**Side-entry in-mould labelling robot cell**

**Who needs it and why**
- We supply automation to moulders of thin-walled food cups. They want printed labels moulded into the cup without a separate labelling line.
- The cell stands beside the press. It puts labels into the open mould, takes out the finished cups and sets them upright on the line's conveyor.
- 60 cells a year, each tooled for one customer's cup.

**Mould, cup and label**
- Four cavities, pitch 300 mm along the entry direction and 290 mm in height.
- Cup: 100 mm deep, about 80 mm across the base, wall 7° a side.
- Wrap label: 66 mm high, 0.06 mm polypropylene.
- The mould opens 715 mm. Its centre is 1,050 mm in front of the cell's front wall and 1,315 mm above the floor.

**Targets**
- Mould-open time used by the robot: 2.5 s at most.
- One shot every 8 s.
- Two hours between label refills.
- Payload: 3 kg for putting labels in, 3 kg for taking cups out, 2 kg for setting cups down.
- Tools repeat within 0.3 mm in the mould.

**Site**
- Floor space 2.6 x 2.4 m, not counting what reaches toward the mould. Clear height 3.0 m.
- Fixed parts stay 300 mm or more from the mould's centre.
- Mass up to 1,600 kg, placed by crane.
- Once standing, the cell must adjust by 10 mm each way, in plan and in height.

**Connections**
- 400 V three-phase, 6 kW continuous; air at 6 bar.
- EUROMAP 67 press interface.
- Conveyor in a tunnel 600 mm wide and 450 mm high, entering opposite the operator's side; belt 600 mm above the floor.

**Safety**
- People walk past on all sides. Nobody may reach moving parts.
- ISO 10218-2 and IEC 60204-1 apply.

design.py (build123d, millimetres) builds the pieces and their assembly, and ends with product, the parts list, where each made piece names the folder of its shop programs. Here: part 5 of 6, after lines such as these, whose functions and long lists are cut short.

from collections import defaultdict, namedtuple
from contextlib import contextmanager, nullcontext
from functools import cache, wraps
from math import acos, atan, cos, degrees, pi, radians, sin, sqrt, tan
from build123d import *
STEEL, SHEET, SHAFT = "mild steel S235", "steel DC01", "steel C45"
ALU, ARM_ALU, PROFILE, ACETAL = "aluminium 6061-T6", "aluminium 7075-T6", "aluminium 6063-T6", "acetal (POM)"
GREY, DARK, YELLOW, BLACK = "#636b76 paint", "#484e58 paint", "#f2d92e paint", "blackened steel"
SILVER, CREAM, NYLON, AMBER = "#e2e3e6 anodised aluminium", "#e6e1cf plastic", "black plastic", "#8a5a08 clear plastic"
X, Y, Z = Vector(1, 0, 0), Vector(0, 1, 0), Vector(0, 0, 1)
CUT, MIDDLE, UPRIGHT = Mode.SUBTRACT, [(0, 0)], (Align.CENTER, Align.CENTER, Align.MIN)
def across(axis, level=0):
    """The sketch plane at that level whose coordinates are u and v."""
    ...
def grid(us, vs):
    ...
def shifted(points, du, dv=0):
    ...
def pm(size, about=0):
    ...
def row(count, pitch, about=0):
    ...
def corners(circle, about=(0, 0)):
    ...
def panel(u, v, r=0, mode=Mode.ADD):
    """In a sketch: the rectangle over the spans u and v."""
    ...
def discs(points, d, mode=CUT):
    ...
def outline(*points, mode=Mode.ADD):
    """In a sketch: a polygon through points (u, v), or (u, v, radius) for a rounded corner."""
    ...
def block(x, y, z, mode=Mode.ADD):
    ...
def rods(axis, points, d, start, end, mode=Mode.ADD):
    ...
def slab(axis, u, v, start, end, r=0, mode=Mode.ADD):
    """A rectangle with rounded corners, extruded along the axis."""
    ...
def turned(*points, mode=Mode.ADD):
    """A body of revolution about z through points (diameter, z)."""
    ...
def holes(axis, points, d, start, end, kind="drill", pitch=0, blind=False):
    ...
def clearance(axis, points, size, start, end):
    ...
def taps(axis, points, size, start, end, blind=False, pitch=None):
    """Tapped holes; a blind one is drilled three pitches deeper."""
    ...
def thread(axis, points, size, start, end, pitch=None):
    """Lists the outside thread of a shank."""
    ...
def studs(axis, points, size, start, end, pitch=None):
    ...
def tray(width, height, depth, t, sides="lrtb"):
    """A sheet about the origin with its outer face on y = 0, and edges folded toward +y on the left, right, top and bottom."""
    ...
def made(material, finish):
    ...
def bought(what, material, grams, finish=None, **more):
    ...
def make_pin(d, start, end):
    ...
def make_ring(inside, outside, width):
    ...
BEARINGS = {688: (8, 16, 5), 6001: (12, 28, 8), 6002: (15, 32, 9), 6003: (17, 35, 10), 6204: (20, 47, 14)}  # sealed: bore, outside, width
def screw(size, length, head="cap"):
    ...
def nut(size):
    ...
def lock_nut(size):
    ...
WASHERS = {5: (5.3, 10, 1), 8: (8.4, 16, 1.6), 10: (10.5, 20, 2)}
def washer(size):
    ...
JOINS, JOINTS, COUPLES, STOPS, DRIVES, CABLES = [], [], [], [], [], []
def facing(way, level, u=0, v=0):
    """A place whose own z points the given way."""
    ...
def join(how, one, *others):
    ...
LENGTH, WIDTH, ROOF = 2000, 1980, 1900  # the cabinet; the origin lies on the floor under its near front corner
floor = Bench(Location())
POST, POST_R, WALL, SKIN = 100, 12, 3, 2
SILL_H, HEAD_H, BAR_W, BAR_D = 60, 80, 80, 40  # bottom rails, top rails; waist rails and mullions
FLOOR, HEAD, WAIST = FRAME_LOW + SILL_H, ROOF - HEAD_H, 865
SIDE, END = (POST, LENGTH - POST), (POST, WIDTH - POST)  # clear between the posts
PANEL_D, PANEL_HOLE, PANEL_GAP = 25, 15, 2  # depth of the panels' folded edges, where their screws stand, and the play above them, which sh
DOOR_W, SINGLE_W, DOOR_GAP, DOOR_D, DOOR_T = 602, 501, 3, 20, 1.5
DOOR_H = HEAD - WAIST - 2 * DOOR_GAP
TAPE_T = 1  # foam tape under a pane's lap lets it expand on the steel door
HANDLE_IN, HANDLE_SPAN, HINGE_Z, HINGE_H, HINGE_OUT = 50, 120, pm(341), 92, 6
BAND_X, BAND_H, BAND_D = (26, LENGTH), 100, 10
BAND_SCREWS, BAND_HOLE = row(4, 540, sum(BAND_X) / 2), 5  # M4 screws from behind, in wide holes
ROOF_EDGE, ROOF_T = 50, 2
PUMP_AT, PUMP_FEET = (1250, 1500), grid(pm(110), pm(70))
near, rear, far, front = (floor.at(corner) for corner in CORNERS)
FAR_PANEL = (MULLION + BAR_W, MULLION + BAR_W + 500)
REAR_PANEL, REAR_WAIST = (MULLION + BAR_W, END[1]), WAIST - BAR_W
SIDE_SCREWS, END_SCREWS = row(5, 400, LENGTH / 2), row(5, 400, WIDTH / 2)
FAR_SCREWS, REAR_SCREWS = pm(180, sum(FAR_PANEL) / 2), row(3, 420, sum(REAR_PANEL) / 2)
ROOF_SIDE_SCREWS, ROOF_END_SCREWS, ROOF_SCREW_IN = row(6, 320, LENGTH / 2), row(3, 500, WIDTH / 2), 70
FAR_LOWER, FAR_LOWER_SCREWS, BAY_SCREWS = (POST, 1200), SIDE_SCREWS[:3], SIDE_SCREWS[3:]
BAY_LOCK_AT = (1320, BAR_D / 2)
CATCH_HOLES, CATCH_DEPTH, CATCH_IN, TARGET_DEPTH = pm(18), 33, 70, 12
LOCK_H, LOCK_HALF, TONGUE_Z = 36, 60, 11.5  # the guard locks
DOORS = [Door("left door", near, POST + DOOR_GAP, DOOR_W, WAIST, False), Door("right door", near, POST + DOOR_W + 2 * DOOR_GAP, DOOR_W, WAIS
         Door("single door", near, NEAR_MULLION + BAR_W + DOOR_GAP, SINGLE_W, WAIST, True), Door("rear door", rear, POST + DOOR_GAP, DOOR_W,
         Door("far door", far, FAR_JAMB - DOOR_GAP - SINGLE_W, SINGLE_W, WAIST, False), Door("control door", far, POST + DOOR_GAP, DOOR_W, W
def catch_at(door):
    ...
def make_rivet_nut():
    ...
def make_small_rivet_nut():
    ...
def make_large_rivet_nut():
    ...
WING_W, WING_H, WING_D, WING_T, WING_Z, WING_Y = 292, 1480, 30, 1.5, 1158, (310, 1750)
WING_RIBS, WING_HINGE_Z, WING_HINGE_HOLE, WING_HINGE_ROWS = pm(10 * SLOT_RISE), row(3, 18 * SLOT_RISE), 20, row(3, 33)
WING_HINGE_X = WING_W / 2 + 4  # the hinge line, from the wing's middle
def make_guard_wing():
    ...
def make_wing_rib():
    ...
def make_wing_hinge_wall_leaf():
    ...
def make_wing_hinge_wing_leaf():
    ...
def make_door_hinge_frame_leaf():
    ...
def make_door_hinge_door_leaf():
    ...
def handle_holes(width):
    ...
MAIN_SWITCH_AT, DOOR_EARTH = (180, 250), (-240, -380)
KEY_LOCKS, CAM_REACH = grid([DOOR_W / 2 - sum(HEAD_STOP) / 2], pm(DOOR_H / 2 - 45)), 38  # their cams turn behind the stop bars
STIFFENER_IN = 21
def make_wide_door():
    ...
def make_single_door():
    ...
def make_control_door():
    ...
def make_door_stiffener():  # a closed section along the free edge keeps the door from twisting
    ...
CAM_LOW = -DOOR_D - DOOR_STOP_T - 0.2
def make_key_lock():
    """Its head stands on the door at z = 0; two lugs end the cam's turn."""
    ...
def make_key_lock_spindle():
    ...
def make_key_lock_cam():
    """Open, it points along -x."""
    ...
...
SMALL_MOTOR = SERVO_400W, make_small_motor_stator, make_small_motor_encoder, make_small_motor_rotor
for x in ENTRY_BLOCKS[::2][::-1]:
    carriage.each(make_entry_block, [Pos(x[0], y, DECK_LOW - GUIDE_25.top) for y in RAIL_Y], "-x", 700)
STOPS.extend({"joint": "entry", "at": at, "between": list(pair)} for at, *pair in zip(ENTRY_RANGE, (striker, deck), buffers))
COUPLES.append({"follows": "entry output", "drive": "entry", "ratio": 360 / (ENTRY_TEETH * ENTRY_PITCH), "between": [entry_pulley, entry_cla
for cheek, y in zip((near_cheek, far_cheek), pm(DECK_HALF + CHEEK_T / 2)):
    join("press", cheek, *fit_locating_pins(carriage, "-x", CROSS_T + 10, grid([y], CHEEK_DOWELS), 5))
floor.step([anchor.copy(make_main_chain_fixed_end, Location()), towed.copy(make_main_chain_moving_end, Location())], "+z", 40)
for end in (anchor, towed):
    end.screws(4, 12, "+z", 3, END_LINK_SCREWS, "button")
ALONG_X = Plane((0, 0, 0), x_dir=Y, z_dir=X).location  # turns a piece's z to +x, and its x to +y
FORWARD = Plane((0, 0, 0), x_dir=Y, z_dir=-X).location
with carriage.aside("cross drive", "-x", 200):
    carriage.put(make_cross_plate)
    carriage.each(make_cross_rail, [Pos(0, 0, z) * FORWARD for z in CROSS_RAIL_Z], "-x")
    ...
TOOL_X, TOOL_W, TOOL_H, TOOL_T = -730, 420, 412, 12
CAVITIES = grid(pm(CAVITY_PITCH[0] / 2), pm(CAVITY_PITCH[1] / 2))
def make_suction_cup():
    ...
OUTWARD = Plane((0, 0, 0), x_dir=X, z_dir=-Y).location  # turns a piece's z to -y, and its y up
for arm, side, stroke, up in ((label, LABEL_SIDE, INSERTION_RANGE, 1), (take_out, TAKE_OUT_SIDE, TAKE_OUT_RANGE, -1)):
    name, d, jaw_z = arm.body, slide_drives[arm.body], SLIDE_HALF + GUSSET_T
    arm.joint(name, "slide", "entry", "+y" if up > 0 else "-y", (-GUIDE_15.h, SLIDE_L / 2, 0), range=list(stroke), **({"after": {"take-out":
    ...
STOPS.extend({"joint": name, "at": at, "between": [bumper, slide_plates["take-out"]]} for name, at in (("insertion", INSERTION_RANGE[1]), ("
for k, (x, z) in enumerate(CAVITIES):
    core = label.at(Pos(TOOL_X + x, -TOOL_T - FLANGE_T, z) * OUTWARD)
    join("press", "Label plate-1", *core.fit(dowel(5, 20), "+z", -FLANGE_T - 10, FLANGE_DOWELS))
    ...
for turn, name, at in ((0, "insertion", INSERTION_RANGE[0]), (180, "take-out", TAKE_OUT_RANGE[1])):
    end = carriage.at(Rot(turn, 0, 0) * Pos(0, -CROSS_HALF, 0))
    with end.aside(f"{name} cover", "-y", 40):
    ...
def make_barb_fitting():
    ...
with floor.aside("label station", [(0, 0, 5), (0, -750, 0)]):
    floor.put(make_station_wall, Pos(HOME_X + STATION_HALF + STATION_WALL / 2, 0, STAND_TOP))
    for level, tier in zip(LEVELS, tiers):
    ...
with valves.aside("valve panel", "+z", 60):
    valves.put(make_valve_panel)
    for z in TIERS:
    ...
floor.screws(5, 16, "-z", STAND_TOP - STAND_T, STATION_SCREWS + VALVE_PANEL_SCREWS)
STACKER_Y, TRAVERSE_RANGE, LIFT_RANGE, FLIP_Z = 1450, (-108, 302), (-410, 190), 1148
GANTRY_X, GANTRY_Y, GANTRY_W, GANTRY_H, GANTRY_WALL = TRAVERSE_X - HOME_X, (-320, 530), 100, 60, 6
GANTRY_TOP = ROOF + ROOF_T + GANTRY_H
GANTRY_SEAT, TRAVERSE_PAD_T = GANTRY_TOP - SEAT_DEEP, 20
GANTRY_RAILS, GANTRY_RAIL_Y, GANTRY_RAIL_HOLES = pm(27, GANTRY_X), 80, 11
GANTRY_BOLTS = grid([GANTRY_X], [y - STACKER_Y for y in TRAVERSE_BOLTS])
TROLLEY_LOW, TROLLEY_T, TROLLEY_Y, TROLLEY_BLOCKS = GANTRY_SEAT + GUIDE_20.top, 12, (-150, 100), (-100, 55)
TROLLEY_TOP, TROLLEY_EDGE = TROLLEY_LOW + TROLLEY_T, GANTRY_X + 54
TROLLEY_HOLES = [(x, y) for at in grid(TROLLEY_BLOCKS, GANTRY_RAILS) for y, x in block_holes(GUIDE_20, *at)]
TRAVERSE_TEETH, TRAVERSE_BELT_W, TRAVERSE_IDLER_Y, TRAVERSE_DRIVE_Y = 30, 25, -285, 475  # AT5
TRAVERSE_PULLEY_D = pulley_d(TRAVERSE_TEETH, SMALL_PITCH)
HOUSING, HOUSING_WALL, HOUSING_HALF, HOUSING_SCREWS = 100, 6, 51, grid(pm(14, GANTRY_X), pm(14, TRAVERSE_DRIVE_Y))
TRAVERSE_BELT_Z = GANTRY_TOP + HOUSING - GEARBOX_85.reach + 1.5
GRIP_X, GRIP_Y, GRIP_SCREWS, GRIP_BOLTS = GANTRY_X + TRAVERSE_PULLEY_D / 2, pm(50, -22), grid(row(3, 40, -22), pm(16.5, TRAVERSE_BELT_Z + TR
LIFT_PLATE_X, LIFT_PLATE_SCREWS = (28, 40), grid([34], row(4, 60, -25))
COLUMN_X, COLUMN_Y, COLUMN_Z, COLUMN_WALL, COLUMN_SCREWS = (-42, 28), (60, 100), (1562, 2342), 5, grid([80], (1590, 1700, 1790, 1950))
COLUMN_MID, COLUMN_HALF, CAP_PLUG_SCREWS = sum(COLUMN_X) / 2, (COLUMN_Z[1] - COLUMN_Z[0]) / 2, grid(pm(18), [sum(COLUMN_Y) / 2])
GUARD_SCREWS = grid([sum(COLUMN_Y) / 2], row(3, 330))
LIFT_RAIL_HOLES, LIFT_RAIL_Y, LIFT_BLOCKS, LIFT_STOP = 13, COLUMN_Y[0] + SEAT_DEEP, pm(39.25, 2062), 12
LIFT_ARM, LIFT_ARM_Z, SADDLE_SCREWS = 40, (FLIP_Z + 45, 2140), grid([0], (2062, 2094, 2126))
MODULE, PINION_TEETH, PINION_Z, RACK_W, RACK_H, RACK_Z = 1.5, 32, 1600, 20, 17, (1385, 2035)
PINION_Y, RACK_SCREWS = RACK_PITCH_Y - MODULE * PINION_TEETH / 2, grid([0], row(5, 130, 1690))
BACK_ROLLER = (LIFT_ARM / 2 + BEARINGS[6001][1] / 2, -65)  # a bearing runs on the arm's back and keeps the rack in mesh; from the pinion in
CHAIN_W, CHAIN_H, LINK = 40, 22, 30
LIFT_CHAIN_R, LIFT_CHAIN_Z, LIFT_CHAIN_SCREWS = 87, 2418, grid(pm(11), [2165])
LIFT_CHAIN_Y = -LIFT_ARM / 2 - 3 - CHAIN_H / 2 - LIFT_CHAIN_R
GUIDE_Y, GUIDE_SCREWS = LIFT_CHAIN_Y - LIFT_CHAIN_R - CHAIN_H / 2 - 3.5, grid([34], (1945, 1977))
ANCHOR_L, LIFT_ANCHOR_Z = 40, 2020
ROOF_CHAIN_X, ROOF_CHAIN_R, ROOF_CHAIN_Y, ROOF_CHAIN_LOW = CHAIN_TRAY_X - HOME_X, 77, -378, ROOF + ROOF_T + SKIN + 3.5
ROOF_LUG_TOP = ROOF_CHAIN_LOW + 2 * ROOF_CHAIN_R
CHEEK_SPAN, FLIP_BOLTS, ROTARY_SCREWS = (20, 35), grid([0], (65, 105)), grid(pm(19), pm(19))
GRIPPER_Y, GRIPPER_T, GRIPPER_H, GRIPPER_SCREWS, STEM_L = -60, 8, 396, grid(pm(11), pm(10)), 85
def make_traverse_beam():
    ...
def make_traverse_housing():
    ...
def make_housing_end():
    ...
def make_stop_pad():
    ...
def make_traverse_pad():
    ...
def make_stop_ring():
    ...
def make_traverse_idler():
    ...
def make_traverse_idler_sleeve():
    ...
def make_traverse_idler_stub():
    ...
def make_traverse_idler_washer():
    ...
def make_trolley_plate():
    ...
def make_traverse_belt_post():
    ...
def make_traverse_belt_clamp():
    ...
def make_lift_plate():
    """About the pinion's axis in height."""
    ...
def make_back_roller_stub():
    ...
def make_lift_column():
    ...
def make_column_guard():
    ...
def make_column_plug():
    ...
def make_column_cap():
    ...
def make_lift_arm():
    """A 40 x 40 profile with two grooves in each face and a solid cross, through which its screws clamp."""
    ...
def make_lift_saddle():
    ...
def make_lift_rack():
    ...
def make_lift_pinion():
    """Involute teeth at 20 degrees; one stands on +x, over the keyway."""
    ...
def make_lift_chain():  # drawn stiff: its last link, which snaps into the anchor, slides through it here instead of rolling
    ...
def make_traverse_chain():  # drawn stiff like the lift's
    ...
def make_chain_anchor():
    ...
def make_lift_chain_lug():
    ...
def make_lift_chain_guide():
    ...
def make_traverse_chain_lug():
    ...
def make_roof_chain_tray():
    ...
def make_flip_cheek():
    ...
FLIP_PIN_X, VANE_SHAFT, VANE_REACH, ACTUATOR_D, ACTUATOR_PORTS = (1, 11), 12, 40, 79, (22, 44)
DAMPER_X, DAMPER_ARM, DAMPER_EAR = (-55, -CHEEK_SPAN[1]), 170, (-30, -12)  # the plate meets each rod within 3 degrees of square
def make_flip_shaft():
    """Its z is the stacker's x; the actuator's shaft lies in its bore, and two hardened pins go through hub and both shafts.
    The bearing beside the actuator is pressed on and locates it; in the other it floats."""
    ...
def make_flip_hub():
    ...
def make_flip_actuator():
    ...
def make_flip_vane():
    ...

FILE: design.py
@bought("hardened dowel pin 4 x 40, ISO 8734", "steel", 4)
def make_hardened_dowel():
    return make_pin(4, 0, 40)


@bought("pilot-operated check valve M5 with throttle, for 6 mm tube", "brass C360", 22, "nickel")
def make_holding_valve():
    """One in each port shuts the air in when the supply is dumped."""
    with BuildPart() as part:
        turned((2.5, -5), (5, -5), (5, 0), (9, 0), (9, 4), (15, 4), (15, 24), (11, 24), (11, 30), (6.1, 30), (6.1, 20), (2.5, 20))
        thread("z", MIDDLE, 5, 0, -5)
    return part.part


@made(ALU, SILVER)
def make_damper_block():
    """On the wrist's free cheek; the gripper plate lands on one shock absorber at each end of its swing."""
    low, high, top = *DAMPER_EAR, DAMPER_ARM + 11
    with BuildPart() as part:
        with BuildSketch(across("x", DAMPER_X[0])):
            outline((low, low, 8), (top, low, 3), (top, high, 3), (26, high, 7), (26, 26, 5), (high, 26, 7), (high, top, 3), (low, top, 3))
        extrude(amount=DAMPER_X[1] - DAMPER_X[0])
        taps("x", ROTARY_SCREWS, 5, DAMPER_X[1], DAMPER_X[1] - 13, blind=True)
        for axis in "yz":
            taps(axis, [(sum(DAMPER_X) / 2, DAMPER_ARM)], 10, low, high, pitch=1)
    return part.part


@bought("shock absorber M10x1, stroke 7, 5.9 J", "steel", 25, BLACK)
def make_shock_absorber():  # drawn in one piece, with its rod pushed in
    with BuildPart() as part:
        rods("z", MIDDLE, 8, 0, 6)
        studs("z", MIDDLE, 10, 6, 53, 1)
    return part.part


@made(ALU, "#b9bbbe anodised aluminium")
def make_gripper_plate():
    with BuildPart() as part:
        with BuildSketch(across("y", GRIPPER_Y)):
            panel(pm(TOOL_W / 2 - 4), pm(GRIPPER_H / 2), 45)
            discs(grid(pm(158), pm(37)) + grid(pm(92), [0]) + grid(pm(80), pm(84)), 48)
            discs(grid(row(3, 62), pm(148)) + grid([0], pm(78)), 44)
            discs(grid(pm(177) + pm(123), pm(168)), 20)
        extrude(amount=GRIPPER_T)
        clearance("y", GRIPPER_SCREWS, 5, GRIPPER_Y - GRIPPER_T, GRIPPER_Y)
        holes("y", CAVITIES, 10.2, GRIPPER_Y - GRIPPER_T, GRIPPER_Y)
    return part.part


@made(ALU, SILVER)
def make_gripper_stem():
    """Reaches the bottom of a cup from inside; the vacuum comes in at its tail."""
    with BuildPart() as part:
        turned((0, -19), (10, -19), (10, -3), (7.9, -3), (7.9, 0), (16, 0), (16, STEM_L), (0, STEM_L))
        thread("z", MIDDLE, 10, -19, -3)
        taps("z", MIDDLE, 5, STEM_L, STEM_L - 8)
        taps("z", MIDDLE, 5, -19, -11)
        holes("z", MIDDLE, 4.2, STEM_L, 33)
        holes("z", MIDDLE, 4.2, -19, 33)
    return part.part


@bought("linear guide HGR20 x 660 with HGH20CA blocks", "steel", 1460)
def make_traverse_rail():
    return rail(GUIDE_20, GANTRY_RAIL_HOLES)


@bought("linear guide HGR20 x 660 with HGH20CA blocks", "steel", 300, BLACK)
def make_traverse_block():
    return rail_block(GUIDE_20)


@bought("linear guide HGR20 x 780 with HGH20CA blocks", "steel", 1720)
def make_lift_rail():
    return rail(GUIDE_20, LIFT_RAIL_HOLES)


@bought("linear guide HGR20 x 780 with HGH20CA blocks", "steel", 300, BLACK)
def make_lift_block():
    return rail_block(GUIDE_20)


@bought("planetary gearbox 85 with square flange, 5:1", "aluminium", 1100)
def make_traverse_gearbox_case():
    return gearbox_case(GEARBOX_85)


@bought("planetary gearbox 85 with square flange, 5:1", "steel", 450)
def make_traverse_gearbox_output():
    return gearbox_output(GEARBOX_85)


@bought("planetary gearbox 85 with square flange, 5:1", "steel", 250)
def make_traverse_gearbox_input():
    return gearbox_input(GEARBOX_85)


@bought("planetary gearbox 80, 5:1", "aluminium", 1400)
def make_lift_gearbox_case():
    return gearbox_case(GEARBOX_80)


@bought("planetary gearbox 80, 5:1", "steel", 450)
def make_lift_gearbox_output():
    return gearbox_output(GEARBOX_80)


@bought("planetary gearbox 80, 5:1", "steel", 350)
def make_lift_gearbox_input():
    return gearbox_input(GEARBOX_80)


@bought("AC servo motor 750 W 230 V, 2.39 N m, 3000 rpm, 24 V spring brake, 23-bit absolute encoder", "aluminium", 2400)
def make_lift_motor_stator():
    return servo_stator(SERVO_750W)


@bought("AC servo motor 750 W 230 V, 2.39 N m, 3000 rpm, 24 V spring brake, 23-bit absolute encoder", "PA6", 100, NYLON)
def make_lift_motor_encoder():
    return servo_encoder(SERVO_750W)


@bought("AC servo motor 750 W 230 V, 2.39 N m, 3000 rpm, 24 V spring brake, 23-bit absolute encoder", "steel", 900)
def make_lift_motor_rotor():
    return servo_rotor(SERVO_750W)


@bought("timing pulley 30 AT5, 26 wide, bore 20 with keyway", "aluminium", 120)
def make_traverse_pulley():
    return timing_pulley(TRAVERSE_TEETH, SMALL_PITCH, TRAVERSE_BELT_W + 1, GEARBOX_85.shaft, GEARBOX_85.key, (36, 12))


@bought("timing belt 25 AT5, steel cords", "TPU", 140, "black rubber")
def make_traverse_belt():
    return belt(TRAVERSE_PULLEY_D, TRAVERSE_PULLEY_D, TRAVERSE_DRIVE_Y - TRAVERSE_IDLER_Y, TRAVERSE_BELT_W, SMALL_BELT_T)


THIN_RAIL_AT_X, THIN_RAIL_AT_Y = {LENGTH - ROOF_SCREW_IN: heads[1]}, {WIDTH - ROOF_SCREW_IN: heads[2]}
for make, span in zip((make_front_roof, make_rear_roof), ROOF_SPANS):
    riveted = [(x, y) for x, y in roof_screws(span) if x in THIN_RAIL_AT_X or y in THIN_RAIL_AT_Y]
    for (x, y), insert in zip(riveted, floor.fit(make_rivet_nut, "+z", ROOF, riveted, 12)):
        join("crimp", THIN_RAIL_AT_Y.get(y) or THIN_RAIL_AT_X[x], insert)
    floor.put(make, Pos(0, 0, ROOF))
    floor.screws(5, 12, "+z", ROOF + ROOF_T, roof_screws(span), "button")
gantry = floor.at(Pos(HOME_X, STACKER_Y, 0))
trolley, lift = gantry.at(body="traverse"), gantry.at(body="lift")
QUARTER = Rot(0, 0, 90)
gantry.put(make_traverse_beam, Pos(0, 0, GANTRY_TOP))
gantry.screws(8, 16, "+z", GANTRY_TOP - GANTRY_H + GANTRY_WALL, GANTRY_BOLTS)
gantry.each(make_traverse_rail, [Pos(x, GANTRY_RAIL_Y, GANTRY_SEAT) * QUARTER for x in GANTRY_RAILS])
gantry.screws(5, 16, "+z", GANTRY_SEAT + GUIDE_20.h - GUIDE_20.sunk, grid(GANTRY_RAILS, row(GANTRY_RAIL_HOLES, RAIL_PITCH, GANTRY_RAIL_Y)))
for y in TROLLEY_BLOCKS[::-1]:
    trolley.each(make_traverse_block, [Pos(x, y, GANTRY_SEAT) * QUARTER for x in GANTRY_RAILS], "-y", 400)
trolley.joint("traverse", "slide", "frame", "+y", (GANTRY_X, 0, TROLLEY_LOW), range=list(TRAVERSE_RANGE))

housing = gantry.at(Pos(GANTRY_X, TRAVERSE_DRIVE_Y, GANTRY_TOP))
with housing.aside("traverse housing"):
    shell = housing.put(make_traverse_housing)
    ends = [housing.put(make_housing_end, Pos(0, y, 0), way) for y, way in ((-HOUSING_HALF - SKIN, "-y"), (HOUSING_HALF, "+y"))]
    join("weld", shell, *ends)
rear_pad = housing.put(make_traverse_pad, Pos(0, -HOUSING_HALF - SKIN, GUIDE_20.top + TROLLEY_T / 2) * OUTWARD, "-y", 20)
join("glue", rear_pad, ends[0])
gantry.screws(6, 12, "+z", GANTRY_TOP + HOUSING_WALL, HOUSING_SCREWS)
top = housing.at(Pos(0, 0, HOUSING))
with top.aside("traverse gearbox", "+z", 70):
    fit_gearbox(top, "traverse", (GEARBOX_85, make_traverse_gearbox_case, make_traverse_gearbox_output, make_traverse_gearbox_input))
    output = top.at(Pos(0, 0, -GEARBOX_85.reach - 2), "traverse output")
    traverse_pulley = output.put(make_traverse_pulley, Pos(0, 0, 1), "-z", 50)
    output.fit(make_end_washer, "-z", 0, MIDDLE)
    output.screws(6, 16, "-z", -3, MIDDLE)
top.screws(6, 40, "+z", 32, corners(GEARBOX_85.circle))
traverse_motor = fit_servo(top.at(Pos(0, 0, GEARBOX_85.length)), SMALL_MOTOR, "traverse rotor", 20)
stub = gantry.at(Pos(GANTRY_X, TRAVERSE_IDLER_Y, GANTRY_TOP))
post = stub.put(make_traverse_idler_stub, travel=20)
stub.put(washer(10), facing("-z", -GANTRY_WALL), [(0, 0, -15), (0, -60, 0)])
stub.put(nut(10), facing("-z", -GANTRY_WALL - WASHERS[10][2]), [(0, 0, -13), (0, -60, 0)])
front_pad = stub.put(make_stop_ring, Pos(0, 0, GUIDE_20.top), travel=60)
join("glue", front_pad, post)
stub = gantry.at(Pos(GANTRY_X, TRAVERSE_IDLER_Y, TRAVERSE_BELT_Z - 1.5))
roller = fit_idler(stub, "traverse idler", make_traverse_idler, make_traverse_idler_sleeve, 6001, TRAVERSE_BELT_W + 3)
stub.fit(make_traverse_idler_washer, "+z", TRAVERSE_BELT_W + 3, MIDDLE)
stub.screws(6, 12, "+z", TRAVERSE_BELT_W + 5, MIDDLE, "button")
drive("traverse", traverse_motor, 1.27, GEAR_RATIO, TRAVERSE_TEETH * SMALL_PITCH / 2 / pi, 1500)


UPWARD = Plane((0, 0, 0), x_dir=Z, z_dir=-Y).location  # a guide that runs up a face that looks to -y
COLUMN_ENDS = [Pos(COLUMN_MID, 0, sum(COLUMN_Z) / 2) * Rot(0, turn, 0) * Pos(0, 0, COLUMN_HALF) for turn in (180, 0)]
with trolley.aside("trolley", "+z", 480):
    column = trolley.put(make_lift_column, Pos(0, 0, sum(COLUMN_Z) / 2))
    join("weld", column, *[trolley.at(end).put(make_column_plug) for end in COLUMN_ENDS])
    trolley.put(make_lift_rail, Pos(0, LIFT_RAIL_Y, sum(COLUMN_Z) / 2) * UPWARD, "-y")
    trolley.screws(5, 16, "-y", LIFT_RAIL_Y - GUIDE_20.h + GUIDE_20.sunk, grid([0], row(LIFT_RAIL_HOLES, RAIL_PITCH, sum(COLUMN_Z) / 2)))
    lift_blocks = [lift.put(make_lift_block, Pos(0, LIFT_RAIL_Y, z) * UPWARD, "+z", 400) for z in LIFT_BLOCKS]
    for end, side, at, runner in zip(COLUMN_ENDS, (-1, 1), LIFT_RANGE, lift_blocks):
        end = trolley.at(end)
        cap = end.put(make_column_cap)
        end.screws(6, 16, "+z", 6, CAP_PLUG_SCREWS, "button")
        pad = end.put(make_stop_pad, Pos(-side * COLUMN_MID, 37, -LIFT_STOP), "-y", 20)
        join("glue", cap, pad)
        STOPS.append({"joint": "lift", "at": at, "between": [runner, pad]})
    lift.put(make_lift_saddle, Pos(0, 0, sum(LIFT_BLOCKS) / 2), "-y")
    lift.screws(5, 10, "-y", LIFT_ARM / 2 + 5.5, [(x, z) for at in LIFT_BLOCKS for z, x in block_holes(GUIDE_20, at)])
    trolley.put(make_lift_plate, Pos(0, 0, PINION_Z), "+x")
    trolley.screws(5, 20, "+x", LIFT_PLATE_X[1], COLUMN_SCREWS, "button")
    trolley_plate = trolley.put(make_trolley_plate, Pos(0, 0, TROLLEY_LOW), "+x", 30)
    trolley.screws(5, 16, "+z", TROLLEY_TOP - 5.5, LIFT_PLATE_SCREWS)
trolley.screws(5, 12, "+z", TROLLEY_TOP - 5.5, TROLLEY_HOLES)
lift.joint("lift", "slide", "traverse", "+z", (0, COLUMN_Y[0], sum(LIFT_BLOCKS) / 2), range=list(LIFT_RANGE))
STOPS.extend({"joint": "traverse", "at": at, "between": [trolley_plate, pad]} for at, pad in zip(TRAVERSE_RANGE, (front_pad, rear_pad)))

traverse_belt = gantry.put(make_traverse_belt, Pos(GANTRY_X, TRAVERSE_IDLER_Y, TRAVERSE_BELT_Z) * QUARTER, None)
traverse_clamp = trolley.put(make_traverse_belt_clamp, Pos(0, 0, TROLLEY_TOP))
trolley.put(make_traverse_belt_post, Pos(0, 0, TROLLEY_TOP))
trolley.screws(4, 25, "+x", GRIP_X + SMALL_BELT_T + 15.5, GRIP_SCREWS)
trolley.screws(5, 55, "+z", TRAVERSE_BELT_Z + TRAVERSE_BELT_W + 12, grid([GRIP_X + 11], GRIP_BOLTS))
COUPLES.append({"follows": "traverse output", "drive": "traverse", "ratio": 360 / (TRAVERSE_TEETH * SMALL_PITCH), "between": [traverse_pulley, traverse_clamp], "belt": traverse_belt})
COUPLES.append({"follows": "traverse idler", "drive": "traverse output", "between": [roller, traverse_pulley], "belt": traverse_belt})

winch = trolley.at(Pos(LIFT_PLATE_X[1], PINION_Y, PINION_Z) * ALONG_X)
fit_gearbox(winch, "lift", (GEARBOX_80, make_lift_gearbox_case, make_lift_gearbox_output, make_lift_gearbox_input), -11, 25)
lift_motor = fit_servo(winch.at(Pos(0, 0, GEARBOX_80.length)), (SERVO_750W, make_lift_motor_stator, make_lift_motor_encoder, make_lift_motor_rotor), "lift rotor", 20)
wrist = lift.at(Pos(0, 0, FLIP_Z))
with lift.aside("lift arm", [(0, -6, 0), (0, 0, 1000)]):
    lift_arm = wrist.put(make_lift_arm)
    rack = lift.put(make_lift_rack, Pos(0, 0, PINION_Z), "-y")
    lift.screws(5, 45, "+y", LIFT_ARM / 2, RACK_SCREWS, "button")
backing = trolley.at(Pos(LIFT_PLATE_X[0], BACK_ROLLER[0], PINION_Z + BACK_ROLLER[1]) * FORWARD)
roller_low, roller_w = LIFT_PLATE_X[0] - LIFT_ARM / 2, BEARINGS[6001][2]
with backing.aside("back roller", "+z", 60):
    backing.put(make_back_roller_stub)
    back_roller = fit_bearing(backing, 6001, Pos(0, 0, roller_low), "traverse", "back roller", "+z")[1]
    backing.fit(make_traverse_idler_washer, "+z", roller_low + roller_w, MIDDLE)
    backing.screws(6, 12, "+z", roller_low + roller_w + 2, MIDDLE, "button")
backing.fit(washer(10), "-z", LIFT_PLATE_X[0] - LIFT_PLATE_X[1], MIDDLE)
backing.fit(nut(10), "-z", LIFT_PLATE_X[0] - LIFT_PLATE_X[1] - WASHERS[10][2], MIDDLE)
backing.joint("back roller", "hinge", "traverse", "+z", (0, 0, roller_low))
COUPLES.append({"follows": "back roller", "drive": "lift", "between": [back_roller, lift_arm], "friction": True})
with lift.aside("lift chain", "+z", 600):
    lift.put(make_lift_chain, Plane((0, LIFT_CHAIN_Y, LIFT_CHAIN_Z), x_dir=Z, z_dir=-X).location)
    lift.put(make_lift_chain_lug, Pos(0, -LIFT_ARM / 2, LIFT_CHAIN_SCREWS[0][1]), "+y")
    lift.screws(4, 8, "+y", -LIFT_ARM / 2, LIFT_CHAIN_SCREWS, "button")
lift.screws(6, 50, "-y", -LIFT_ARM / 2 - 3, SADDLE_SCREWS)
with trolley.aside("lift chain anchor", "-y", 60):
    trolley.put(make_lift_chain_guide, Pos(0, GUIDE_Y, TROLLEY_LOW))
    trolley.put(make_chain_anchor, Plane((0, GUIDE_Y, LIFT_ANCHOR_Z), x_dir=Z, z_dir=Y).location, "+y")
    trolley.screws(4, 12, "-y", GUIDE_Y - 3, [(x, LIFT_ANCHOR_Z) for _, x in ANCHOR_SCREWS], "button")
trolley.screws(5, 12, "-y", GUIDE_Y - 3, GUIDE_SCREWS)
output = winch.at(Pos(0, 0, -GEARBOX_80.reach - 2), "lift output")
pinion = output.put(make_lift_pinion, way="-z", travel=45)
output.fit(make_end_washer, "-z", 0, MIDDLE)
output.screws(6, 16, "-z", -3, MIDDLE)
COUPLES.append({"follows": "lift output", "drive": "lift", "ratio": 360 / (pi * MODULE * PINION_TEETH), "between": [pinion, rack]})
trolley.put(make_column_guard, Pos(COLUMN_X[0], 0, sum(COLUMN_Z) / 2), [(-2, 0, 0), (0, 0, 400)])
trolley.screws(5, 8, "-x", COLUMN_X[0] - SKIN, shifted(GUARD_SCREWS, 0, sum(COLUMN_Z) / 2), "button")
drive("lift", lift_motor, 2.39, GEAR_RATIO, MODULE * PINION_TEETH / 2, 1500, brake=True)

gripper = wrist.at(body="flip")
with wrist.aside("wrist", "-z", 100):
    flip_shaft = gripper.put(make_flip_shaft, ALONG_X)
    hub = gripper.put(make_flip_hub, way="+x")
    for turn in (180, 0):
        side = wrist.at(Rot(0, 0, turn))
        with side.aside(f"wrist cheek at {turn}", "+x", 50):
            cheek = side.put(make_flip_cheek)
            inner, outer = fit_bearing(side, 6003, Pos(CHEEK_SPAN[0], 0, 0) * ALONG_X, "flip", "lift", "-x")
            join("press", cheek, outer)
            if not turn:
                join("press", flip_shaft, inner)
                rotary = side.unit([(make_flip_actuator, Pos(CHEEK_SPAN[1], 0, 0) * ALONG_X), (make_flip_vane, Pos(CHEEK_SPAN[1], 0, 0) * ALONG_X, "flip")], "+x", 40)
            else:
                wrist.put(make_damper_block, way="-x", travel=30)
            side.screws(5, 20, "-x", CHEEK_SPAN[0] + 5.5, ROTARY_SCREWS)
    join("press", hub, *gripper.fit(make_hardened_dowel, "-z", 20, grid(FLIP_PIN_X, [0]), 45))
wrist.screws(6, 80, "-x", -CHEEK_SPAN[1], FLIP_BOLTS)
wrist.fit(nut(6), "+x", CHEEK_SPAN[1], FLIP_BOLTS)
wrist.fit(make_holding_valve, "+z", ACTUATOR_D / 2, grid([CHEEK_SPAN[1] + x for x in ACTUATOR_PORTS], [0]), 10)
gripper.joint("flip", "hinge", "lift", "+x", range=[0, 90])
DRIVES.append({"joint": "flip", "by": rotary, "rated": 14, "peak": 16, "speed": 300})  # at 6 and 7 bar
dampers = []
for axis in "yz":
    dampers += wrist.fit(make_shock_absorber, f"+{axis}", GRIPPER_Y, [(sum(DAMPER_X) / 2, DAMPER_ARM)], 55)
    wrist.fit(lock_nut(10), f"-{axis}", DAMPER_EAR[0], [(sum(DAMPER_X) / 2, DAMPER_ARM)], 35)
gripper_plate = gripper.put(make_gripper_plate, way="-y", travel=30)
STOPS.extend({"joint": "flip", "at": at, "between": [gripper_plate, damper]} for at, damper in zip((0, 90), dampers))
gripper.screws(5, 20, "-y", GRIPPER_Y - GRIPPER_T, GRIPPER_SCREWS)
gripper.fit(make_gripper_stem, "-y", GRIPPER_Y - GRIPPER_T, CAVITIES, 20)
gripper.fit(nut(10), "+y", GRIPPER_Y, CAVITIES, 20)
gripper.fit(make_barb_fitting, "+y", GRIPPER_Y - GRIPPER_T + 19, CAVITIES, 20)
gripper.fit(make_suction_cup, "-y", GRIPPER_Y - GRIPPER_T - STEM_L, CAVITIES, 10)

floor.put(make_roof_chain_tray, Pos(CHAIN_TRAY_X, sum(CHAIN_TRAY_SCREWS) / 2, ROOF + ROOF_T) * QUARTER)
floor.screws(5, 12, "+z", ROOF + ROOF_T + SKIN, grid([CHAIN_TRAY_X], CHAIN_TRAY_SCREWS), "button")
floor.fit(nut(5), "-z", ROOF, grid([CHAIN_TRAY_X], CHAIN_TRAY_SCREWS))
floor.put(make_chain_anchor, Pos(CHAIN_TRAY_X, ROOF_ANCHOR_Y, ROOF + ROOF_T + SKIN) * QUARTER)
floor.each(screw(4, 12, "button"), [facing("-z", ROOF, *at) for at in ROOF_ANCHOR_SCREWS], [(0, 0, -150), (0, -1450, 0)])
trolley.put(make_traverse_chain_lug, Pos(TROLLEY_EDGE, 0, TROLLEY_LOW), "+x")
trolley.screws(5, 10, "+x", TROLLEY_EDGE + 3, grid(pm(12, -22), [TROLLEY_LOW + TROLLEY_T / 2]))
trolley.put(make_traverse_chain, Plane((ROOF_CHAIN_X, ROOF_CHAIN_Y, ROOF_LUG_TOP + CHAIN_H / 2 - ROOF_CHAIN_R), x_dir=-Y, z_dir=-X).location, "+z", 40)
trolley.screws(4, 8, "-z", ROOF_LUG_TOP - 3, grid(pm(11, ROOF_CHAIN_X), [-8]), "button")


# ================================================================ electrics; a device has its back on y = 0 and stands toward -y
DRIVE_Z, BIG_DRIVE, SMALL_DRIVE, RESISTOR, FILTER = 265, (95, 250, 210), (50, 170, 165), (40, 230, 22), (56, 220, 85)  # width, height, depth
BIG_DRIVE_X, SMALL_DRIVE_X, RESISTOR_X, FILTER_X = -190, row(4, 62, -2), 150, 215
DIN_Z, DIN_SCREWS, DIN_L, DIN_H = (20, -170), row(3, 230), 500, 7.5  # TS 35 top-hat rail, EN 60715
BOARD, BOARD_T, BOARD_HOLES, BOARD_AT, BOARD_OFF = (84, 64), 1.6, grid(pm(37), pm(27)), (0, -320), 10
EARTH_AT, MAINS_X, BRANCH_X, TERMINALS_X, PUMP_BREAKER_X, RELAYS_X = (-200, -320), -215, -140, 25, 190, 232


def ears(size, x=0, z=0):
    return grid([x], pm(size[1] / 2 - 7, z))


DEVICE_SCREWS = [at for size, xs in ((BIG_DRIVE, [BIG_DRIVE_X]), (SMALL_DRIVE, SMALL_DRIVE_X), (RESISTOR, [RESISTOR_X]), (FILTER, [FILTER_X])) for x in xs for at in ears(size, x, DRIVE_Z)]


@made(STEEL, "zinc steel")
def make_backplane():
    with BuildPart() as part:
        tray(BACKPLANE_W, BACKPLANE_H, PANEL_D, BACKPLANE_T, "lr")
        clearance("y", BACKPLANE_SCREWS + [EARTH_AT], 6, 0, BACKPLANE_T)
        taps("y", DEVICE_SCREWS + grid(DIN_SCREWS, DIN_Z), 4, 0, BACKPLANE_T)
        taps("y", shifted(BOARD_HOLES, *BOARD_AT), 3, 0, BACKPLANE_T)
    return part.part


@made(SHAFT, BLACK)
def make_backplane_post():
    length = BOX_BACK - SKIN - BACKPLANE_D - BACKPLANE_T
    with BuildPart() as part:
        turned((0, 0), (16, 0), (16, length), (0, length))
        taps("z", MIDDLE, 6, length, 0)
    return part.part


def eared_device(size, fins=0):
    width, height, depth = size
    with BuildPart() as part:
        block(pm(width / 2), (-3, 0), pm(height / 2))
        block(pm(width / 2), (-depth, 0), pm(height / 2 - 14))
        for x in row(fins, 8):
            block(pm(2.5, x), (-50, -6), pm(height), CUT)
        clearance("y", ears(size), 4, -3, 0)
    return part.part


@bought("servo drive 3 kW, 3 x 400 V, 9 A, 27 A peak, dynamic brake, brake output, EtherCAT, safe torque off", "aluminium", 3200, "#2d3036 paint")
def make_entry_drive():
    return eared_device(BIG_DRIVE, 10)


@bought("servo drive 750 W, 230 V, 5.5 A, 17 A peak, brake output, EtherCAT, safe torque off", "aluminium", 1100, "#2d3036 paint")
def make_axis_drive():
    return eared_device(SMALL_DRIVE, 5)


@bought("braking resistor 50 ohm 300 W with thermal cut-out", "aluminium", 450)
def make_braking_resistor():
    return eared_device(RESISTOR)


@bought("mains filter 3 x 400 V 25 A", "steel", 1400, "zinc steel")
def make_mains_filter():
    return eared_device(FILTER)


@bought("top-hat rail TS 35 x 7.5, 500 long", STEEL, 170, "zinc steel")
def make_mounting_rail():
    with BuildPart() as part:
        with BuildSketch(across("x", -DIN_L / 2)):
            half = [(0, 13.5), (1 - DIN_H, 13.5), (1 - DIN_H, 17.5), (-DIN_H, 17.5), (-DIN_H, 12.5), (-1, 12.5)]
            outline(*half, *[(y, -z) for y, z in half[::-1]])
        extrude(amount=DIN_L)
        clearance("y", grid(DIN_SCREWS, [0]), 4, -1, 0)
    return part.part


def rail_device(width, height, depth):
    """Its foot snaps behind the rail's lips; the lower catch is a spring."""
    with BuildPart() as part:
        block(pm(width / 2), (-0.7 * depth, -3), pm(height / 2))
        block(pm(width / 2), (-depth, -3), pm(height / 4))
        block(pm(width), (-DIN_H, 1 - DIN_H), pm(17.5), CUT)
        block(pm(width), (-DIN_H, 0), pm(16.8), CUT)
        block(pm(width), (-26, -DIN_H), (-17.5, -16.5), CUT)
        block(pm(width), (-26, 0), (-20.5, -19), CUT)
    return part.part


@bought("circuit breaker 3-pole + N, C25, 400 V, clips on a rail", "PA6", 480, "#e6e6e2 plastic")
def make_circuit_breaker():
    return rail_device(72, 85, 76)


@bought("circuit breaker 3-pole C10 for the four axis drives, clips on a rail", "PA6", 360, "#e6e6e2 plastic")
def make_branch_breaker():
    return rail_device(54, 85, 76)


@bought("motor protection switch 1 to 1.6 A, 400 V, clips on a rail", "PA6", 260, "#8a8d92 plastic")
def make_pump_breaker():
    return rail_device(45, 90, 80)


@bought("contactor 3-pole 25 A, coil 24 V 4 W, clips on a rail", "PA6", 420, "#8a8d92 plastic")
def make_contactor():
    return rail_device(45, 85, 100)


@bought("power supply 230 V to 24 V 10 A with fuse, clips on a rail", "aluminium", 900)
def make_power_supply():
    return rail_device(63, 125, 120)


@bought("safety relay 24 V, two channels, with contacts delayed 0.5 s and guard lock output, clips on a rail", "PA6", 320, "#e6c92a plastic")
def make_safety_relay():
    return rail_device(45, 100, 115)


@bought("motion controller 24 V 15 W, EtherCAT, 32 inputs, 16 outputs, clips on a rail", "PC", 650, "#3a3d44 plastic")
def make_motion_controller():
    return rail_device(160, 100, 90)


@bought("relay output module 24 V 3 W, EtherCAT, 12 potential-free contacts 2 A, clips on a rail", "PC", 200, "#3a3d44 plastic")
def make_relay_module():
    return rail_device(35, 100, 90)


@bought("row of 60 spring terminals for 24 V, clips on a rail", "PA6", 500, "#a9acae plastic")
def make_terminal_row():
    return rail_device(260, 60, 48)

@bought("mains terminal block 3 + N + PE, 400 V 57 A, finger-safe, with warning cover, clips on a rail", "PA6", 160, "#e6c92a plastic")
def make_mains_terminals():
    return rail_device(60, 60, 60)


@made("FR4", "#1d6b3a plastic")
def make_valve_board():
    """Switches eight 24 V valve coils for the controller."""
    with BuildPart() as part:
        slab("z", pm(BOARD[0] / 2), pm(BOARD[1] / 2), 0, BOARD_T)
        holes("z", BOARD_HOLES, 3.2, BOARD_T, 0)
    return part.part


@bought("spacer 3.2 x 6 x 10", "PA6", 0.3, NYLON)
def make_board_spacer():
    return make_ring(3.2, 6, BOARD_OFF)


@bought("fan 120 x 38, 24 V 6 W, with finger guard and filter mat", "PA6", 260, NYLON)
def make_cabinet_fan():
    with BuildPart() as part:
        slab("z", pm(60), pm(60), 0, 38, 6)
        rods("z", MIDDLE, 114, 0, 38, CUT)
        rods("z", MIDDLE, 48, 3, 38)
        for turn in (0, 45, 90, 135):
            with Locations(Pos(0, 0, 36) * Rot(0, 0, turn)):
                Box(116, 5, 4)
        taps("z", grid(pm(FAN_HOLES / 2), pm(FAN_HOLES / 2)), 4, 0, 10)
    return part.part


@bought("brush grommet for a 60 hole in 2 mm sheet", "rubber EPDM", 9, "black rubber")
def make_grommet():
    with BuildPart() as part:
        turned((53, -SKIN - 2), (PORT_D + 1, -SKIN - 2), (PORT_D + 3, -SKIN), (PORT_D, -SKIN), (PORT_D, 0), (PORT_D + 8, 0), (PORT_D + 8, 2.5), (53, 2.5))
    return part.part


def bulkhead(size, *head, bore=0):
    """Its head, points (diameter, z), stands on a wall at z = 0; its thread goes through."""
    with BuildPart() as part:
        turned((bore, -14), (size, -14), (size, 0), *head, (bore, head[-1][1]))
        thread("z", MIDDLE, size, 0, -14, 1.5)
    return part.part


def back_nut(size, width, depth):
    """Screws onto a bulkhead's thread from behind the wall."""
    with BuildPart() as part:
        slab("z", pm(width / 2), pm(width / 2), 0, depth, width / 3 if depth < 14 else 3)
        taps("z", MIDDLE, size, 0, min(depth, 14), pitch=1.5)
    return part.part


@bought("cable gland M25x1.5 with strain relief", "PA6", 18, NYLON)
def make_cable_gland():
    return bulkhead(25, (33, 0), (33, 6), (29, 6), (29, 24), (23, 28), bore=17)


@bought("lock nut M25x1.5", "PA6", 4, NYLON)
def make_gland_nut():
    return back_nut(25, 32, 6)


@bought("conveyor socket M25x1.5, 7-pole: 24 V 2.5 A, index and full signals", "brass C360", 60, "nickel")
def make_conveyor_socket():
    return bulkhead(25, (32, 0), (32, 4), (27, 4), (27, 18))


@bought("press interface socket, Euromap 67: 50-pole insert in a bulkhead housing of size 32 A", "aluminium", 260)
def make_press_socket():
    with BuildPart() as part:
        slab("z", pm(51), pm(28), 0, 4, 4)
        slab("z", pm(41), pm(28), 4, 29, 6)
        slab("z", pm(37), pm(23), -14, 0, 2)
        slab("z", pm(37), pm(24), 14, 29, 3, CUT)
        clearance("z", PRESS_PLUG_SCREWS, 4, 4, 0)
    return part.part


@bought("emergency stop switch 40, M22x1.5, with two break contacts 24 V", "PA6", 35, "#c0281e plastic")
def make_stop_button():
    return bulkhead(22, (30, 0), (30, 14), (40, 18), (40, 26), (28, 32))


@bought("emergency stop switch 40, M22x1.5, with two break contacts 24 V", "PA6", 30, "#e6c92a plastic")
def make_stop_contacts():
    return back_nut(22, 36, 45)


@bought("main switch handle, lockable, M22x1.5", "PA6", 60, "#c0281e plastic")
def make_main_switch_handle():
    return bulkhead(22, (66, 0), (66, 8), (44, 8), (40, 34))


@bought("main switch 4-pole 32 A 400 V, finger-safe", "PA6", 190, "#8a8d92 plastic")
def make_main_switch():
    return back_nut(22, 56, 70)


@bought("touch panel 10 inch, 24 V 12 W", "PC", 1300, NYLON)
def make_touch_panel():
    with BuildPart() as part:
        slab("y", pm(148), pm(112), -10, 0, 8)
        slab("y", pm(110), pm(68), -10, -9, 2, CUT)
        slab("y", *[pm(size / 2 - 1) for size in SCREEN_CUT], 0, 42, 4)
        taps("y", SCREEN_SCREWS, 4, 0, -9)
    return part.part


@bought("air filter and regulator G1/4, 6 bar, with lockable shut-off, 24 V dump valve and gauge", "aluminium", 520)
def make_air_regulator():
    with BuildPart() as part:
        block(pm(42), (-56, 0), pm(24))
        rods("z", [(0, -28)], 46, -130, 70)
        rods("y", MIDDLE, 42, -56, -78)
        taps("y", grid(pm(30), [0]), 6, 0, -12)
    return part.part


@bought("dry vane vacuum pump 16 m3/h, 3 x 400 V 550 W, with intake filter and trap, on rubber feet", "aluminium", 19000, "#8f949b paint")
def make_vacuum_pump():
    with BuildPart() as part:
        slab("z", pm(125), pm(85), 0, 14, 10)
        block(pm(85), pm(50), (14, 50))
        rods("x", [(0, 112)], 140, -60, 175)
        rods("x", [(0, 112)], 172, -175, -60)
        block((20, 110), pm(42), (170, 215))
        rods("z", [(-120, 0)], 26, 112, 225)
        clearance("z", PUMP_FEET, 6, 14, 0)
    return part.part


def fit_bulkhead(wall, at, head, back, t=SKIN):
    wall.fit(head, "-y", 0, [at])
    wall.fit(back, "+y", t, [at], 16)


control.fit(make_backplane_post, "-y", BOX_BACK - SKIN, BACKPLANE_SCREWS)
control.screws(6, 12, "+y", BOX_BACK, BACKPLANE_SCREWS, "button")
control.put(make_cabinet_fan, Pos(*FAN_AT, SKIN - BOX_H / 2))
control.screws(4, 10, "-z", -BOX_H / 2, grid(pm(FAN_HOLES / 2, FAN_AT[0]), pm(FAN_HOLES / 2, FAN_AT[1])), "button")
control.fit(make_grommet, "+z", SKIN - BOX_H / 2, BOX_PORTS)
control.put(screw(6, 10, "button"), facing("-z", -BOX_H / 2, *BOX_EARTH), [(0, 0, -120), (0, -200, 0)])
control.fit(nut(6), "+z", SKIN - BOX_H / 2, [BOX_EARTH])
floor.fit(make_grommet, "+z", ROOF + ROOF_T, [ROOF_GLAND])
plane = control.at(Pos(0, BACKPLANE_D, 0))
RAIL_DEVICES = [(make_circuit_breaker, -205), (make_contactor, -140), (make_contactor, -90), (make_safety_relay, -40), (make_power_supply, 20), (make_motion_controller, 150)]
with plane.aside("backplane", "-y", 50):
    plane.put(make_backplane)
    for make, xs in ((make_entry_drive, [BIG_DRIVE_X]), (make_axis_drive, SMALL_DRIVE_X), (make_braking_resistor, [RESISTOR_X]), (make_mains_filter, [FILTER_X])):
        plane.each(make, [Pos(x, 0, DRIVE_Z) for x in xs], "-y")
    plane.screws(4, 8, "-y", -3, DEVICE_SCREWS)
    din_rails = plane.each(make_mounting_rail, [Pos(0, 0, z) for z in DIN_Z], "-y")
    plane.screws(4, 8, "-y", -1, grid(DIN_SCREWS, DIN_Z), "button")
    for make, x in RAIL_DEVICES:
        join("snap", plane.put(make, Pos(x, 0, DIN_Z[0]), "-y", 30), din_rails[0])
    for make, x in ((make_mains_terminals, MAINS_X), (make_branch_breaker, BRANCH_X), (make_terminal_row, TERMINALS_X), (make_pump_breaker, PUMP_BREAKER_X), (make_relay_module, RELAYS_X)):
        join("snap", plane.put(make, Pos(x, 0, DIN_Z[1]), "-y", 30), din_rails[1])
    plane.fit(make_board_spacer, "-y", 0, shifted(BOARD_HOLES, *BOARD_AT))
    plane.put(make_valve_board, Pos(BOARD_AT[0], -BOARD_OFF, BOARD_AT[1]) * OUTWARD, "-y")
    plane.screws(3, 16, "-y", -BOARD_OFF - BOARD_T, shifted(BOARD_HOLES, *BOARD_AT))
    plane.screws(6, 12, "+y", BACKPLANE_T, [EARTH_AT])
    plane.fit(nut(6), "-y", 0, [EARTH_AT])
plane.screws(6, 12, "-y", 0, BACKPLANE_SCREWS)
join("crimp", floors[1], *floor.fit(make_large_rivet_nut, "+z", FLOOR, shifted(PUMP_FEET, *PUMP_AT), 12))
floor.put(make_vacuum_pump, Pos(*PUMP_AT, FLOOR), [(0, 0, 5), (0, 0, 100)])
floor.screws(6, 25, "+z", FLOOR + 14, shifted(PUMP_FEET, *PUMP_AT))

# ================================================================ panels, doors, band and guard wings close the cell
EMERGENCY_STOP, GLAND = (make_stop_button, make_stop_contacts), (make_cable_gland, make_gland_nut)
FITTINGS = {"Rear lower panel": [(MAINS_AT, *GLAND), (AIR_AT, *GLAND)], "Far lower panel": [(CONVEYOR_PLUG_AT, make_conveyor_socket, make_gland_nut)],
            "Rear upper panel": [(STOP_AT, *EMERGENCY_STOP)], "Far upper panel": [((0, 0), *EMERGENCY_STOP)]}
# Each panel's screws go in from inside, through an opening (s, z) of its wall; those of a lower panel pass along it at mid-height.
panels = {}
for wall, make, span, (low, high), screws, opening, rails in (
        (rear, make_rear_lower_panel, END, (FLOOR, REAR_WAIST - BAR_W), END_SCREWS, (400, 1200), (sills[1], waists[1])),
        (near, make_near_lower_panel, SIDE, (FLOOR, WAIST - BAR_W), SIDE_SCREWS, (1000, 1300), (sills[0], waists[0])),
        (far, make_far_lower_panel, FAR_LOWER, (FLOOR, WAIST - BAR_W), FAR_LOWER_SCREWS, (1500, 500), (sills[2], waists[2])),
        (far, make_far_upper_panel, FAR_PANEL, (WAIST, HEAD), FAR_SCREWS, (1600, 1300), (waists[2], heads[2])),
        (rear, make_rear_upper_panel, REAR_PANEL, (REAR_WAIST, HEAD), REAR_SCREWS, (400, 1200), (waists[1], heads[1]))):
    for frame_bar, way, level in zip(rails, ("+z", "-z"), (low, high)):
        join("crimp", frame_bar, *wall.fit(make_rivet_nut, way, level, grid(screws, [PANEL_HOLE]), 12))
    face = panels[make.name] = wall.at(Pos(sum(span) / 2, 0, (low + high - PANEL_GAP) / 2))
    with face.aside(make.name, "-y", 100) if make.name in FITTINGS else nullcontext():
        face.put(make, way="-y", travel=40)
        for fitting in FITTINGS.get(make.name, ()):
            fit_bulkhead(face, *fitting)
        if make is make_rear_lower_panel:
            face.put(make_air_regulator, Pos(sum(x for x, _ in AIR_SCREWS) / 2, 0, AIR_SCREWS[0][1]), "-y")
            face.screws(6, 12, "+y", SKIN, AIR_SCREWS)
            face.put(make_press_socket, Pos(PRESS_PLUG_AT[0], 0, PRESS_PLUG_AT[1]) * OUTWARD, "-y")
            face.screws(4, 12, "-y", -4, shifted(PRESS_PLUG_SCREWS, *PRESS_PLUG_AT))
            face.fit(nut(4), "+y", SKIN, shifted(PRESS_PLUG_SCREWS, *PRESS_PLUG_AT))
        if make is make_rear_upper_panel:
            face.put(make_touch_panel, Pos(SCREEN_AT[0], 0, SCREEN_AT[1]), "-y")
            face.screws(4, 10, "+y", SKIN, shifted(SCREEN_SCREWS, *SCREEN_AT))
    wall.each(make_panel_shim, [Pos(s, PANEL_HOLE, high - PANEL_GAP) for s in screws], "-y", 30)
    lane = min(opening[1], (low + high) / 2)
    for s in screws:
        for way, level, off in (("+z", low + SKIN, 14), ("-z", high - PANEL_GAP - SKIN, -14)):
            path = [(0, 0, off), (0, 70, 0), (0, 0, lane - level - off), (opening[0] - s, 0, 0), (0, 0, opening[1] - lane), (0, -120, 0)]
            wall.put(screw(5, 12, "button"), facing(way, level, s, PANEL_HOLE), [move for move in path if any(move)])
for frame_bar, way, level in ((sills[2], "+z", FLOOR), (waists[2], "-z", WAIST - BAR_W)):
    join("crimp", frame_bar, *far.fit(make_rivet_nut, way, level, grid(BAY_SCREWS, [PANEL_HOLE]), 12))
near.put(make_band, Pos(0, 0, WAIST - BAND_H / 2), "-y")
for s in BAND_SCREWS:
    near.put(screw(4, 8), facing("+y", WALL, s, WAIST - BAND_H / 2), [(0, 60, 0), (0, 0, 120)])


def fit_guard_lock(bench, under, make=make_door_switch):
    if under != heads[0]:  # the near head rail is thick, and tapped
        join("crimp", under, *bench.fit(make_small_rivet_nut, "-z", 0, grid(CATCH_HOLES, [CATCH_DEPTH]), 12))
    bench.put(make, way="-z", travel=40)
    bench.screws(4, 45, "-z", -LOCK_H, grid(CATCH_HOLES, [CATCH_DEPTH]))
    return bench


bay_lock = fit_guard_lock(far.at(Pos(BAY_LOCK_AT[0], BAY_LOCK_AT[1] - CATCH_DEPTH, WAIST - BAR_W)), waists[2])
leaves, catches, LOCKS = {}, [], ("lower key lock", "upper key lock")
for d, jamb, lintel, stop in zip(DOORS, DOOR_JAMBS, DOOR_HEADS, sill_stops):  # the hinges are welded on before painting, though they come with their doors here
    catch = fit_guard_lock(d.wall.at(Pos(catch_at(d), 0, d.sill + DOOR_H + 2 * DOOR_GAP)), lintel, make_control_door_switch if d.name == "control door" else make_door_switch)
    catches.append(catch)
    leaf = leaves[d.name] = d.wall.at(Pos(d.s + d.width / 2, 0, d.sill + DOOR_GAP + DOOR_H / 2) * Rot(0, 180 * d.right, 0), d.name)
    pin = -d.width / 2 - DOOR_GAP / 2
    with leaf.aside(d.name, "-y", 100):
        skin = leaf.put(make_control_door if d.name == "control door" else make_wide_door if d.width == DOOR_W else make_single_door)
        join("weld", leaf.put(make_door_stiffener, Pos(d.width / 2 - STIFFENER_IN, DOOR_T, 0), "+y", 30), skin)
        for z in HINGE_Z:
            fixed, moving = leaf.unit([(make_door_hinge_frame_leaf, Pos(pin, -HINGE_OUT, z), "frame"), (make_door_hinge_door_leaf, Pos(pin, -HINGE_OUT, z))], "-y")
            join("weld", fixed, jamb)
            join("weld", moving, skin)
        if d.name == "control door":
            fit_bulkhead(leaf, MAIN_SWITCH_AT, make_main_switch_handle, make_main_switch, DOOR_T)
            leaf.screws(6, 10, "-y", 0, [DOOR_EARTH], "button")
            leaf.fit(nut(6), "+y", DOOR_T, [DOOR_EARTH])
            for name, (x, z), turn in zip(LOCKS, KEY_LOCKS, (180, 0)):  # they stand open, as the door is hung
                lock = leaf.at(Pos(x, 0, z) * OUTWARD * Rot(0, 0, turn))
                key = lock.at(body=name)
                barrel = lock.unit([(make_key_lock, Location()), (make_key_lock_spindle, Location(), name)], "+z", 40)
                lock.fit(make_key_lock_nut, "-z", -DOOR_T, MIDDLE, 40)
                key.put(make_key_lock_cam, way="-z", travel=10)
                key.screws(4, 10, "-z", CAM_LOW - 3, MIDDLE, "button")
                lock.joint(name, "hinge", d.name, "-z", range=[0, 90], holds_by=barrel)
        else:
            tape = leaf.put(make_wide_pane_tape if d.width == DOOR_W else make_narrow_pane_tape, Pos(0, DOOR_T, 0), "+y", 30)
            join("glue", tape, skin, leaf.put(make_wide_pane if d.width == DOOR_W else make_narrow_pane, Pos(0, DOOR_T + TAPE_T, 0), "+y", 30))
        keeper = catch.at(Pos(0, 0, -DOOR_GAP), d.name)
        keeper.put(make_door_target, Pos(0, 0, -DOOR_T), "+y", 30)
        keeper.screws(4, 10, "+z", 0, grid(CATCH_HOLES, [TARGET_DEPTH]), "button")
        leaf.put(make_door_handle, Pos(d.width / 2 - HANDLE_IN, 0, 0), "-y")
        leaf.screws(6, 14, "+y", DOOR_T, handle_holes(d.width))
    leaf.joint(d.name, "hinge", "frame", "-z", (pin, -HINGE_OUT, 0), range=[0, 110], holds_by="hand")  # when shut, the guard lock's latch holds it
    STOPS.append({"joint": d.name, "at": 0, "between": [skin, stop]})


for name, y, turn in (("near wing", WING_Y[0], 0), ("far wing", WING_Y[1], 180)):
    post = floor.at(Pos(-SKIN - HINGE_OUT, y, WING_Z) * Rot(turn, 0, 0) * Pos(0, -HINGE_OUT, 0))
    wing, rows = post.at(Pos(-WING_HINGE_X, HINGE_OUT, 0), name), [z + dz for z in WING_HINGE_Z for dz in WING_HINGE_ROWS]
    with post.aside(name, "-x", 60):
        join("weld", wing.put(make_guard_wing), *wing.each(make_wing_rib, [Pos(0, WING_T, z) for z in WING_RIBS], "+y"))
        for z in WING_HINGE_Z:
            hinge = post.unit([(make_wing_hinge_wall_leaf, Pos(0, 0, z)), (make_wing_hinge_wing_leaf, Pos(0, 0, z), name)], "-y", 30)
        wing.screws(5, 12, "-y", -3, grid([WING_HINGE_X - WING_HINGE_HOLE], rows), "button")
        wing.fit(nut(5), "+y", WING_T, grid([WING_HINGE_X - WING_HINGE_HOLE], rows))
    post.screws(5, 12, "-x", 3, grid([-WING_HINGE_HOLE], rows), "button")
    post.fit(nut(5), "+x", HINGE_OUT + SKIN, grid([-WING_HINGE_HOLE], rows))
    post.joint(name, "hinge", "frame", "+z", range=[0, 90], holds_by=hinge)

hood = floor.at(Pos(*HOOD_MID, ROOF + ROOF_T + HOOD_H / 2))
join("crimp", "Front roof-1", *hood.fit(make_rivet_nut, "+z", -HOOD_H / 2, HOOD_FEET, 12))
with hood.aside("roof guard", "+x", 450):  # it slides in sideways, and needs no room above
    join("weld", hood.put(make_roof_guard, Pos(0, 0, HOOD_H / 2) * FORWARD), *hood.each(make_roof_guard_bar, [Pos(0, *at) for at in HOOD_BARS], "-z", 60))
for side, way in ((-1, "-x"), (1, "+x")):
    hood.put(make_roof_guard_side, Pos(side * HOOD_W / 2, 0, 0) * Rot(0, 0, -90 * side), [(0, 0, 5), (60 * side, 0, 0)])
    hood.screws(5, 12, way, side * (HOOD_W / 2 + SKIN), HOOD_BARS, "button")
hood.screws(5, 12, "+z", SKIN - HOOD_H / 2, HOOD_FEET, "button")

# ================================================================ cables and hoses
# Rails:  3 x 400 V 25 A + N + PE from the mains gland, by main switch, breaker, filter and two contactors in series to the entry drive;
#         behind the contactors a C10 breaker feeds the four axis drives with 230 V, and a 1.6 A protection switch the vacuum pump.
#         24 V 10 A from the fused power supply, ahead of the contactors: controller, safety relay, touch panel, valve board, fan, sensors,
#         charging generator, guard locks, the conveyor's socket (2.5 A), the brakes of entry and lift.  The incoming mains has a covered terminal block of its own.
#         20 kV 0.4 mA from the cascade, by distributor, pins and contact screws to the mandrels' outer rings; it returns by the earth lead.
#         Earth: studs of their own on backplane, control box, control door, generator shelf and both arms.  Air, 6 bar, from the regulator.  Vacuum from the pump.
# Each motor has one cable for power, encoder and brake: entry 4 x 2.5 (27 A peak) from the entry drive; insertion, take-out, traverse and lift
#         4 x 1 (17 A peak) from the axis drives 1 to 4; the brakes of entry and lift are on their drives' brake outputs.
# Stop buttons, door switches and the bay's lock: two channels in series to the safety relay (stop category 1). Its instant contacts order the drives' quick stop (0.13 s),
#         and drop the charging generator, the conveyor's socket and the dump valve; 0.5 s later its delayed contacts drop both contactors and the torque enable,
#         and the spring brakes close.  On mains failure the entry drive stops on what its motor feeds back, then by its dynamic brake and the spring brake.
#         The guard locks free the doors only after that delay, and stay locked without power.
#         The control door's lock lets go without power, so that the box opens with the main switch off; that door needs a key as well.
#         The press's guard closes the portal (its contacts come by the Euromap socket), and the conveyor's tunnel the bay; nothing runs without both.
#         A fixed guard encloses the traverse, its belt and both chains on the roof.
# Home switch, vacuum switches, tip sensor and reed switches: controller inputs, by the terminal row.
# Valve board: 1 transfer, 2 pick, 3 pick vacuum and fanning jets, 4 wrap jaws (each for both tiers), 5 flip, 6 gripper vacuum, 7 label vacuum, 8 take-out vacuum.
#         Each island's ejector serves its tier's pick cups; 6, 7 and 8 switch the pump's vacuum, each by a valve with a vacuum switch of its own.
# The press's socket: the relay module's potential-free contacts give the press its enables, by the terminal row.
# The conveyor's socket: one controller output indexes the belt, and one input reports it full.
# Tees, the pilot tubes of the holding valves, and the reed switch leads that run beside the tubes of the pick cylinders and the flip are left out
RED, CLEAR, BLUE, ORANGE, EARTH = "#a5281e rubber", "#dfe3e6 plastic", "#2f6fc0 plastic", "#e07818 rubber", "#9db82a plastic"


def cable(d, *through, finish="black rubber"):
    CABLES.append({"d": d, "finish": finish, "through": [point for part in through for point in (part if isinstance(part[0], list) else [part])]})


def run(bench, *points):
    return [bench.via(*point) for point in points]


def from_box(x, z, depth, port, dx=0, dy=0):
    """From under a device on the backplane, down through a port in the control box's floor; a drive's cable passes in front of the rails."""
    px, py = BOX_PORTS[port][0] + dx, BOX_PORTS[port][1] + dy
    past_rails = [((x + px) / 2, py - 30, -150)] if z > DIN_Z[0] else []
    return run(control, (x, BACKPLANE_D - depth, z, "-z"), *past_rails, (px, py, 60 - BOX_H / 2, "-z"), (px, py, -40 - BOX_H / 2, "-z"))
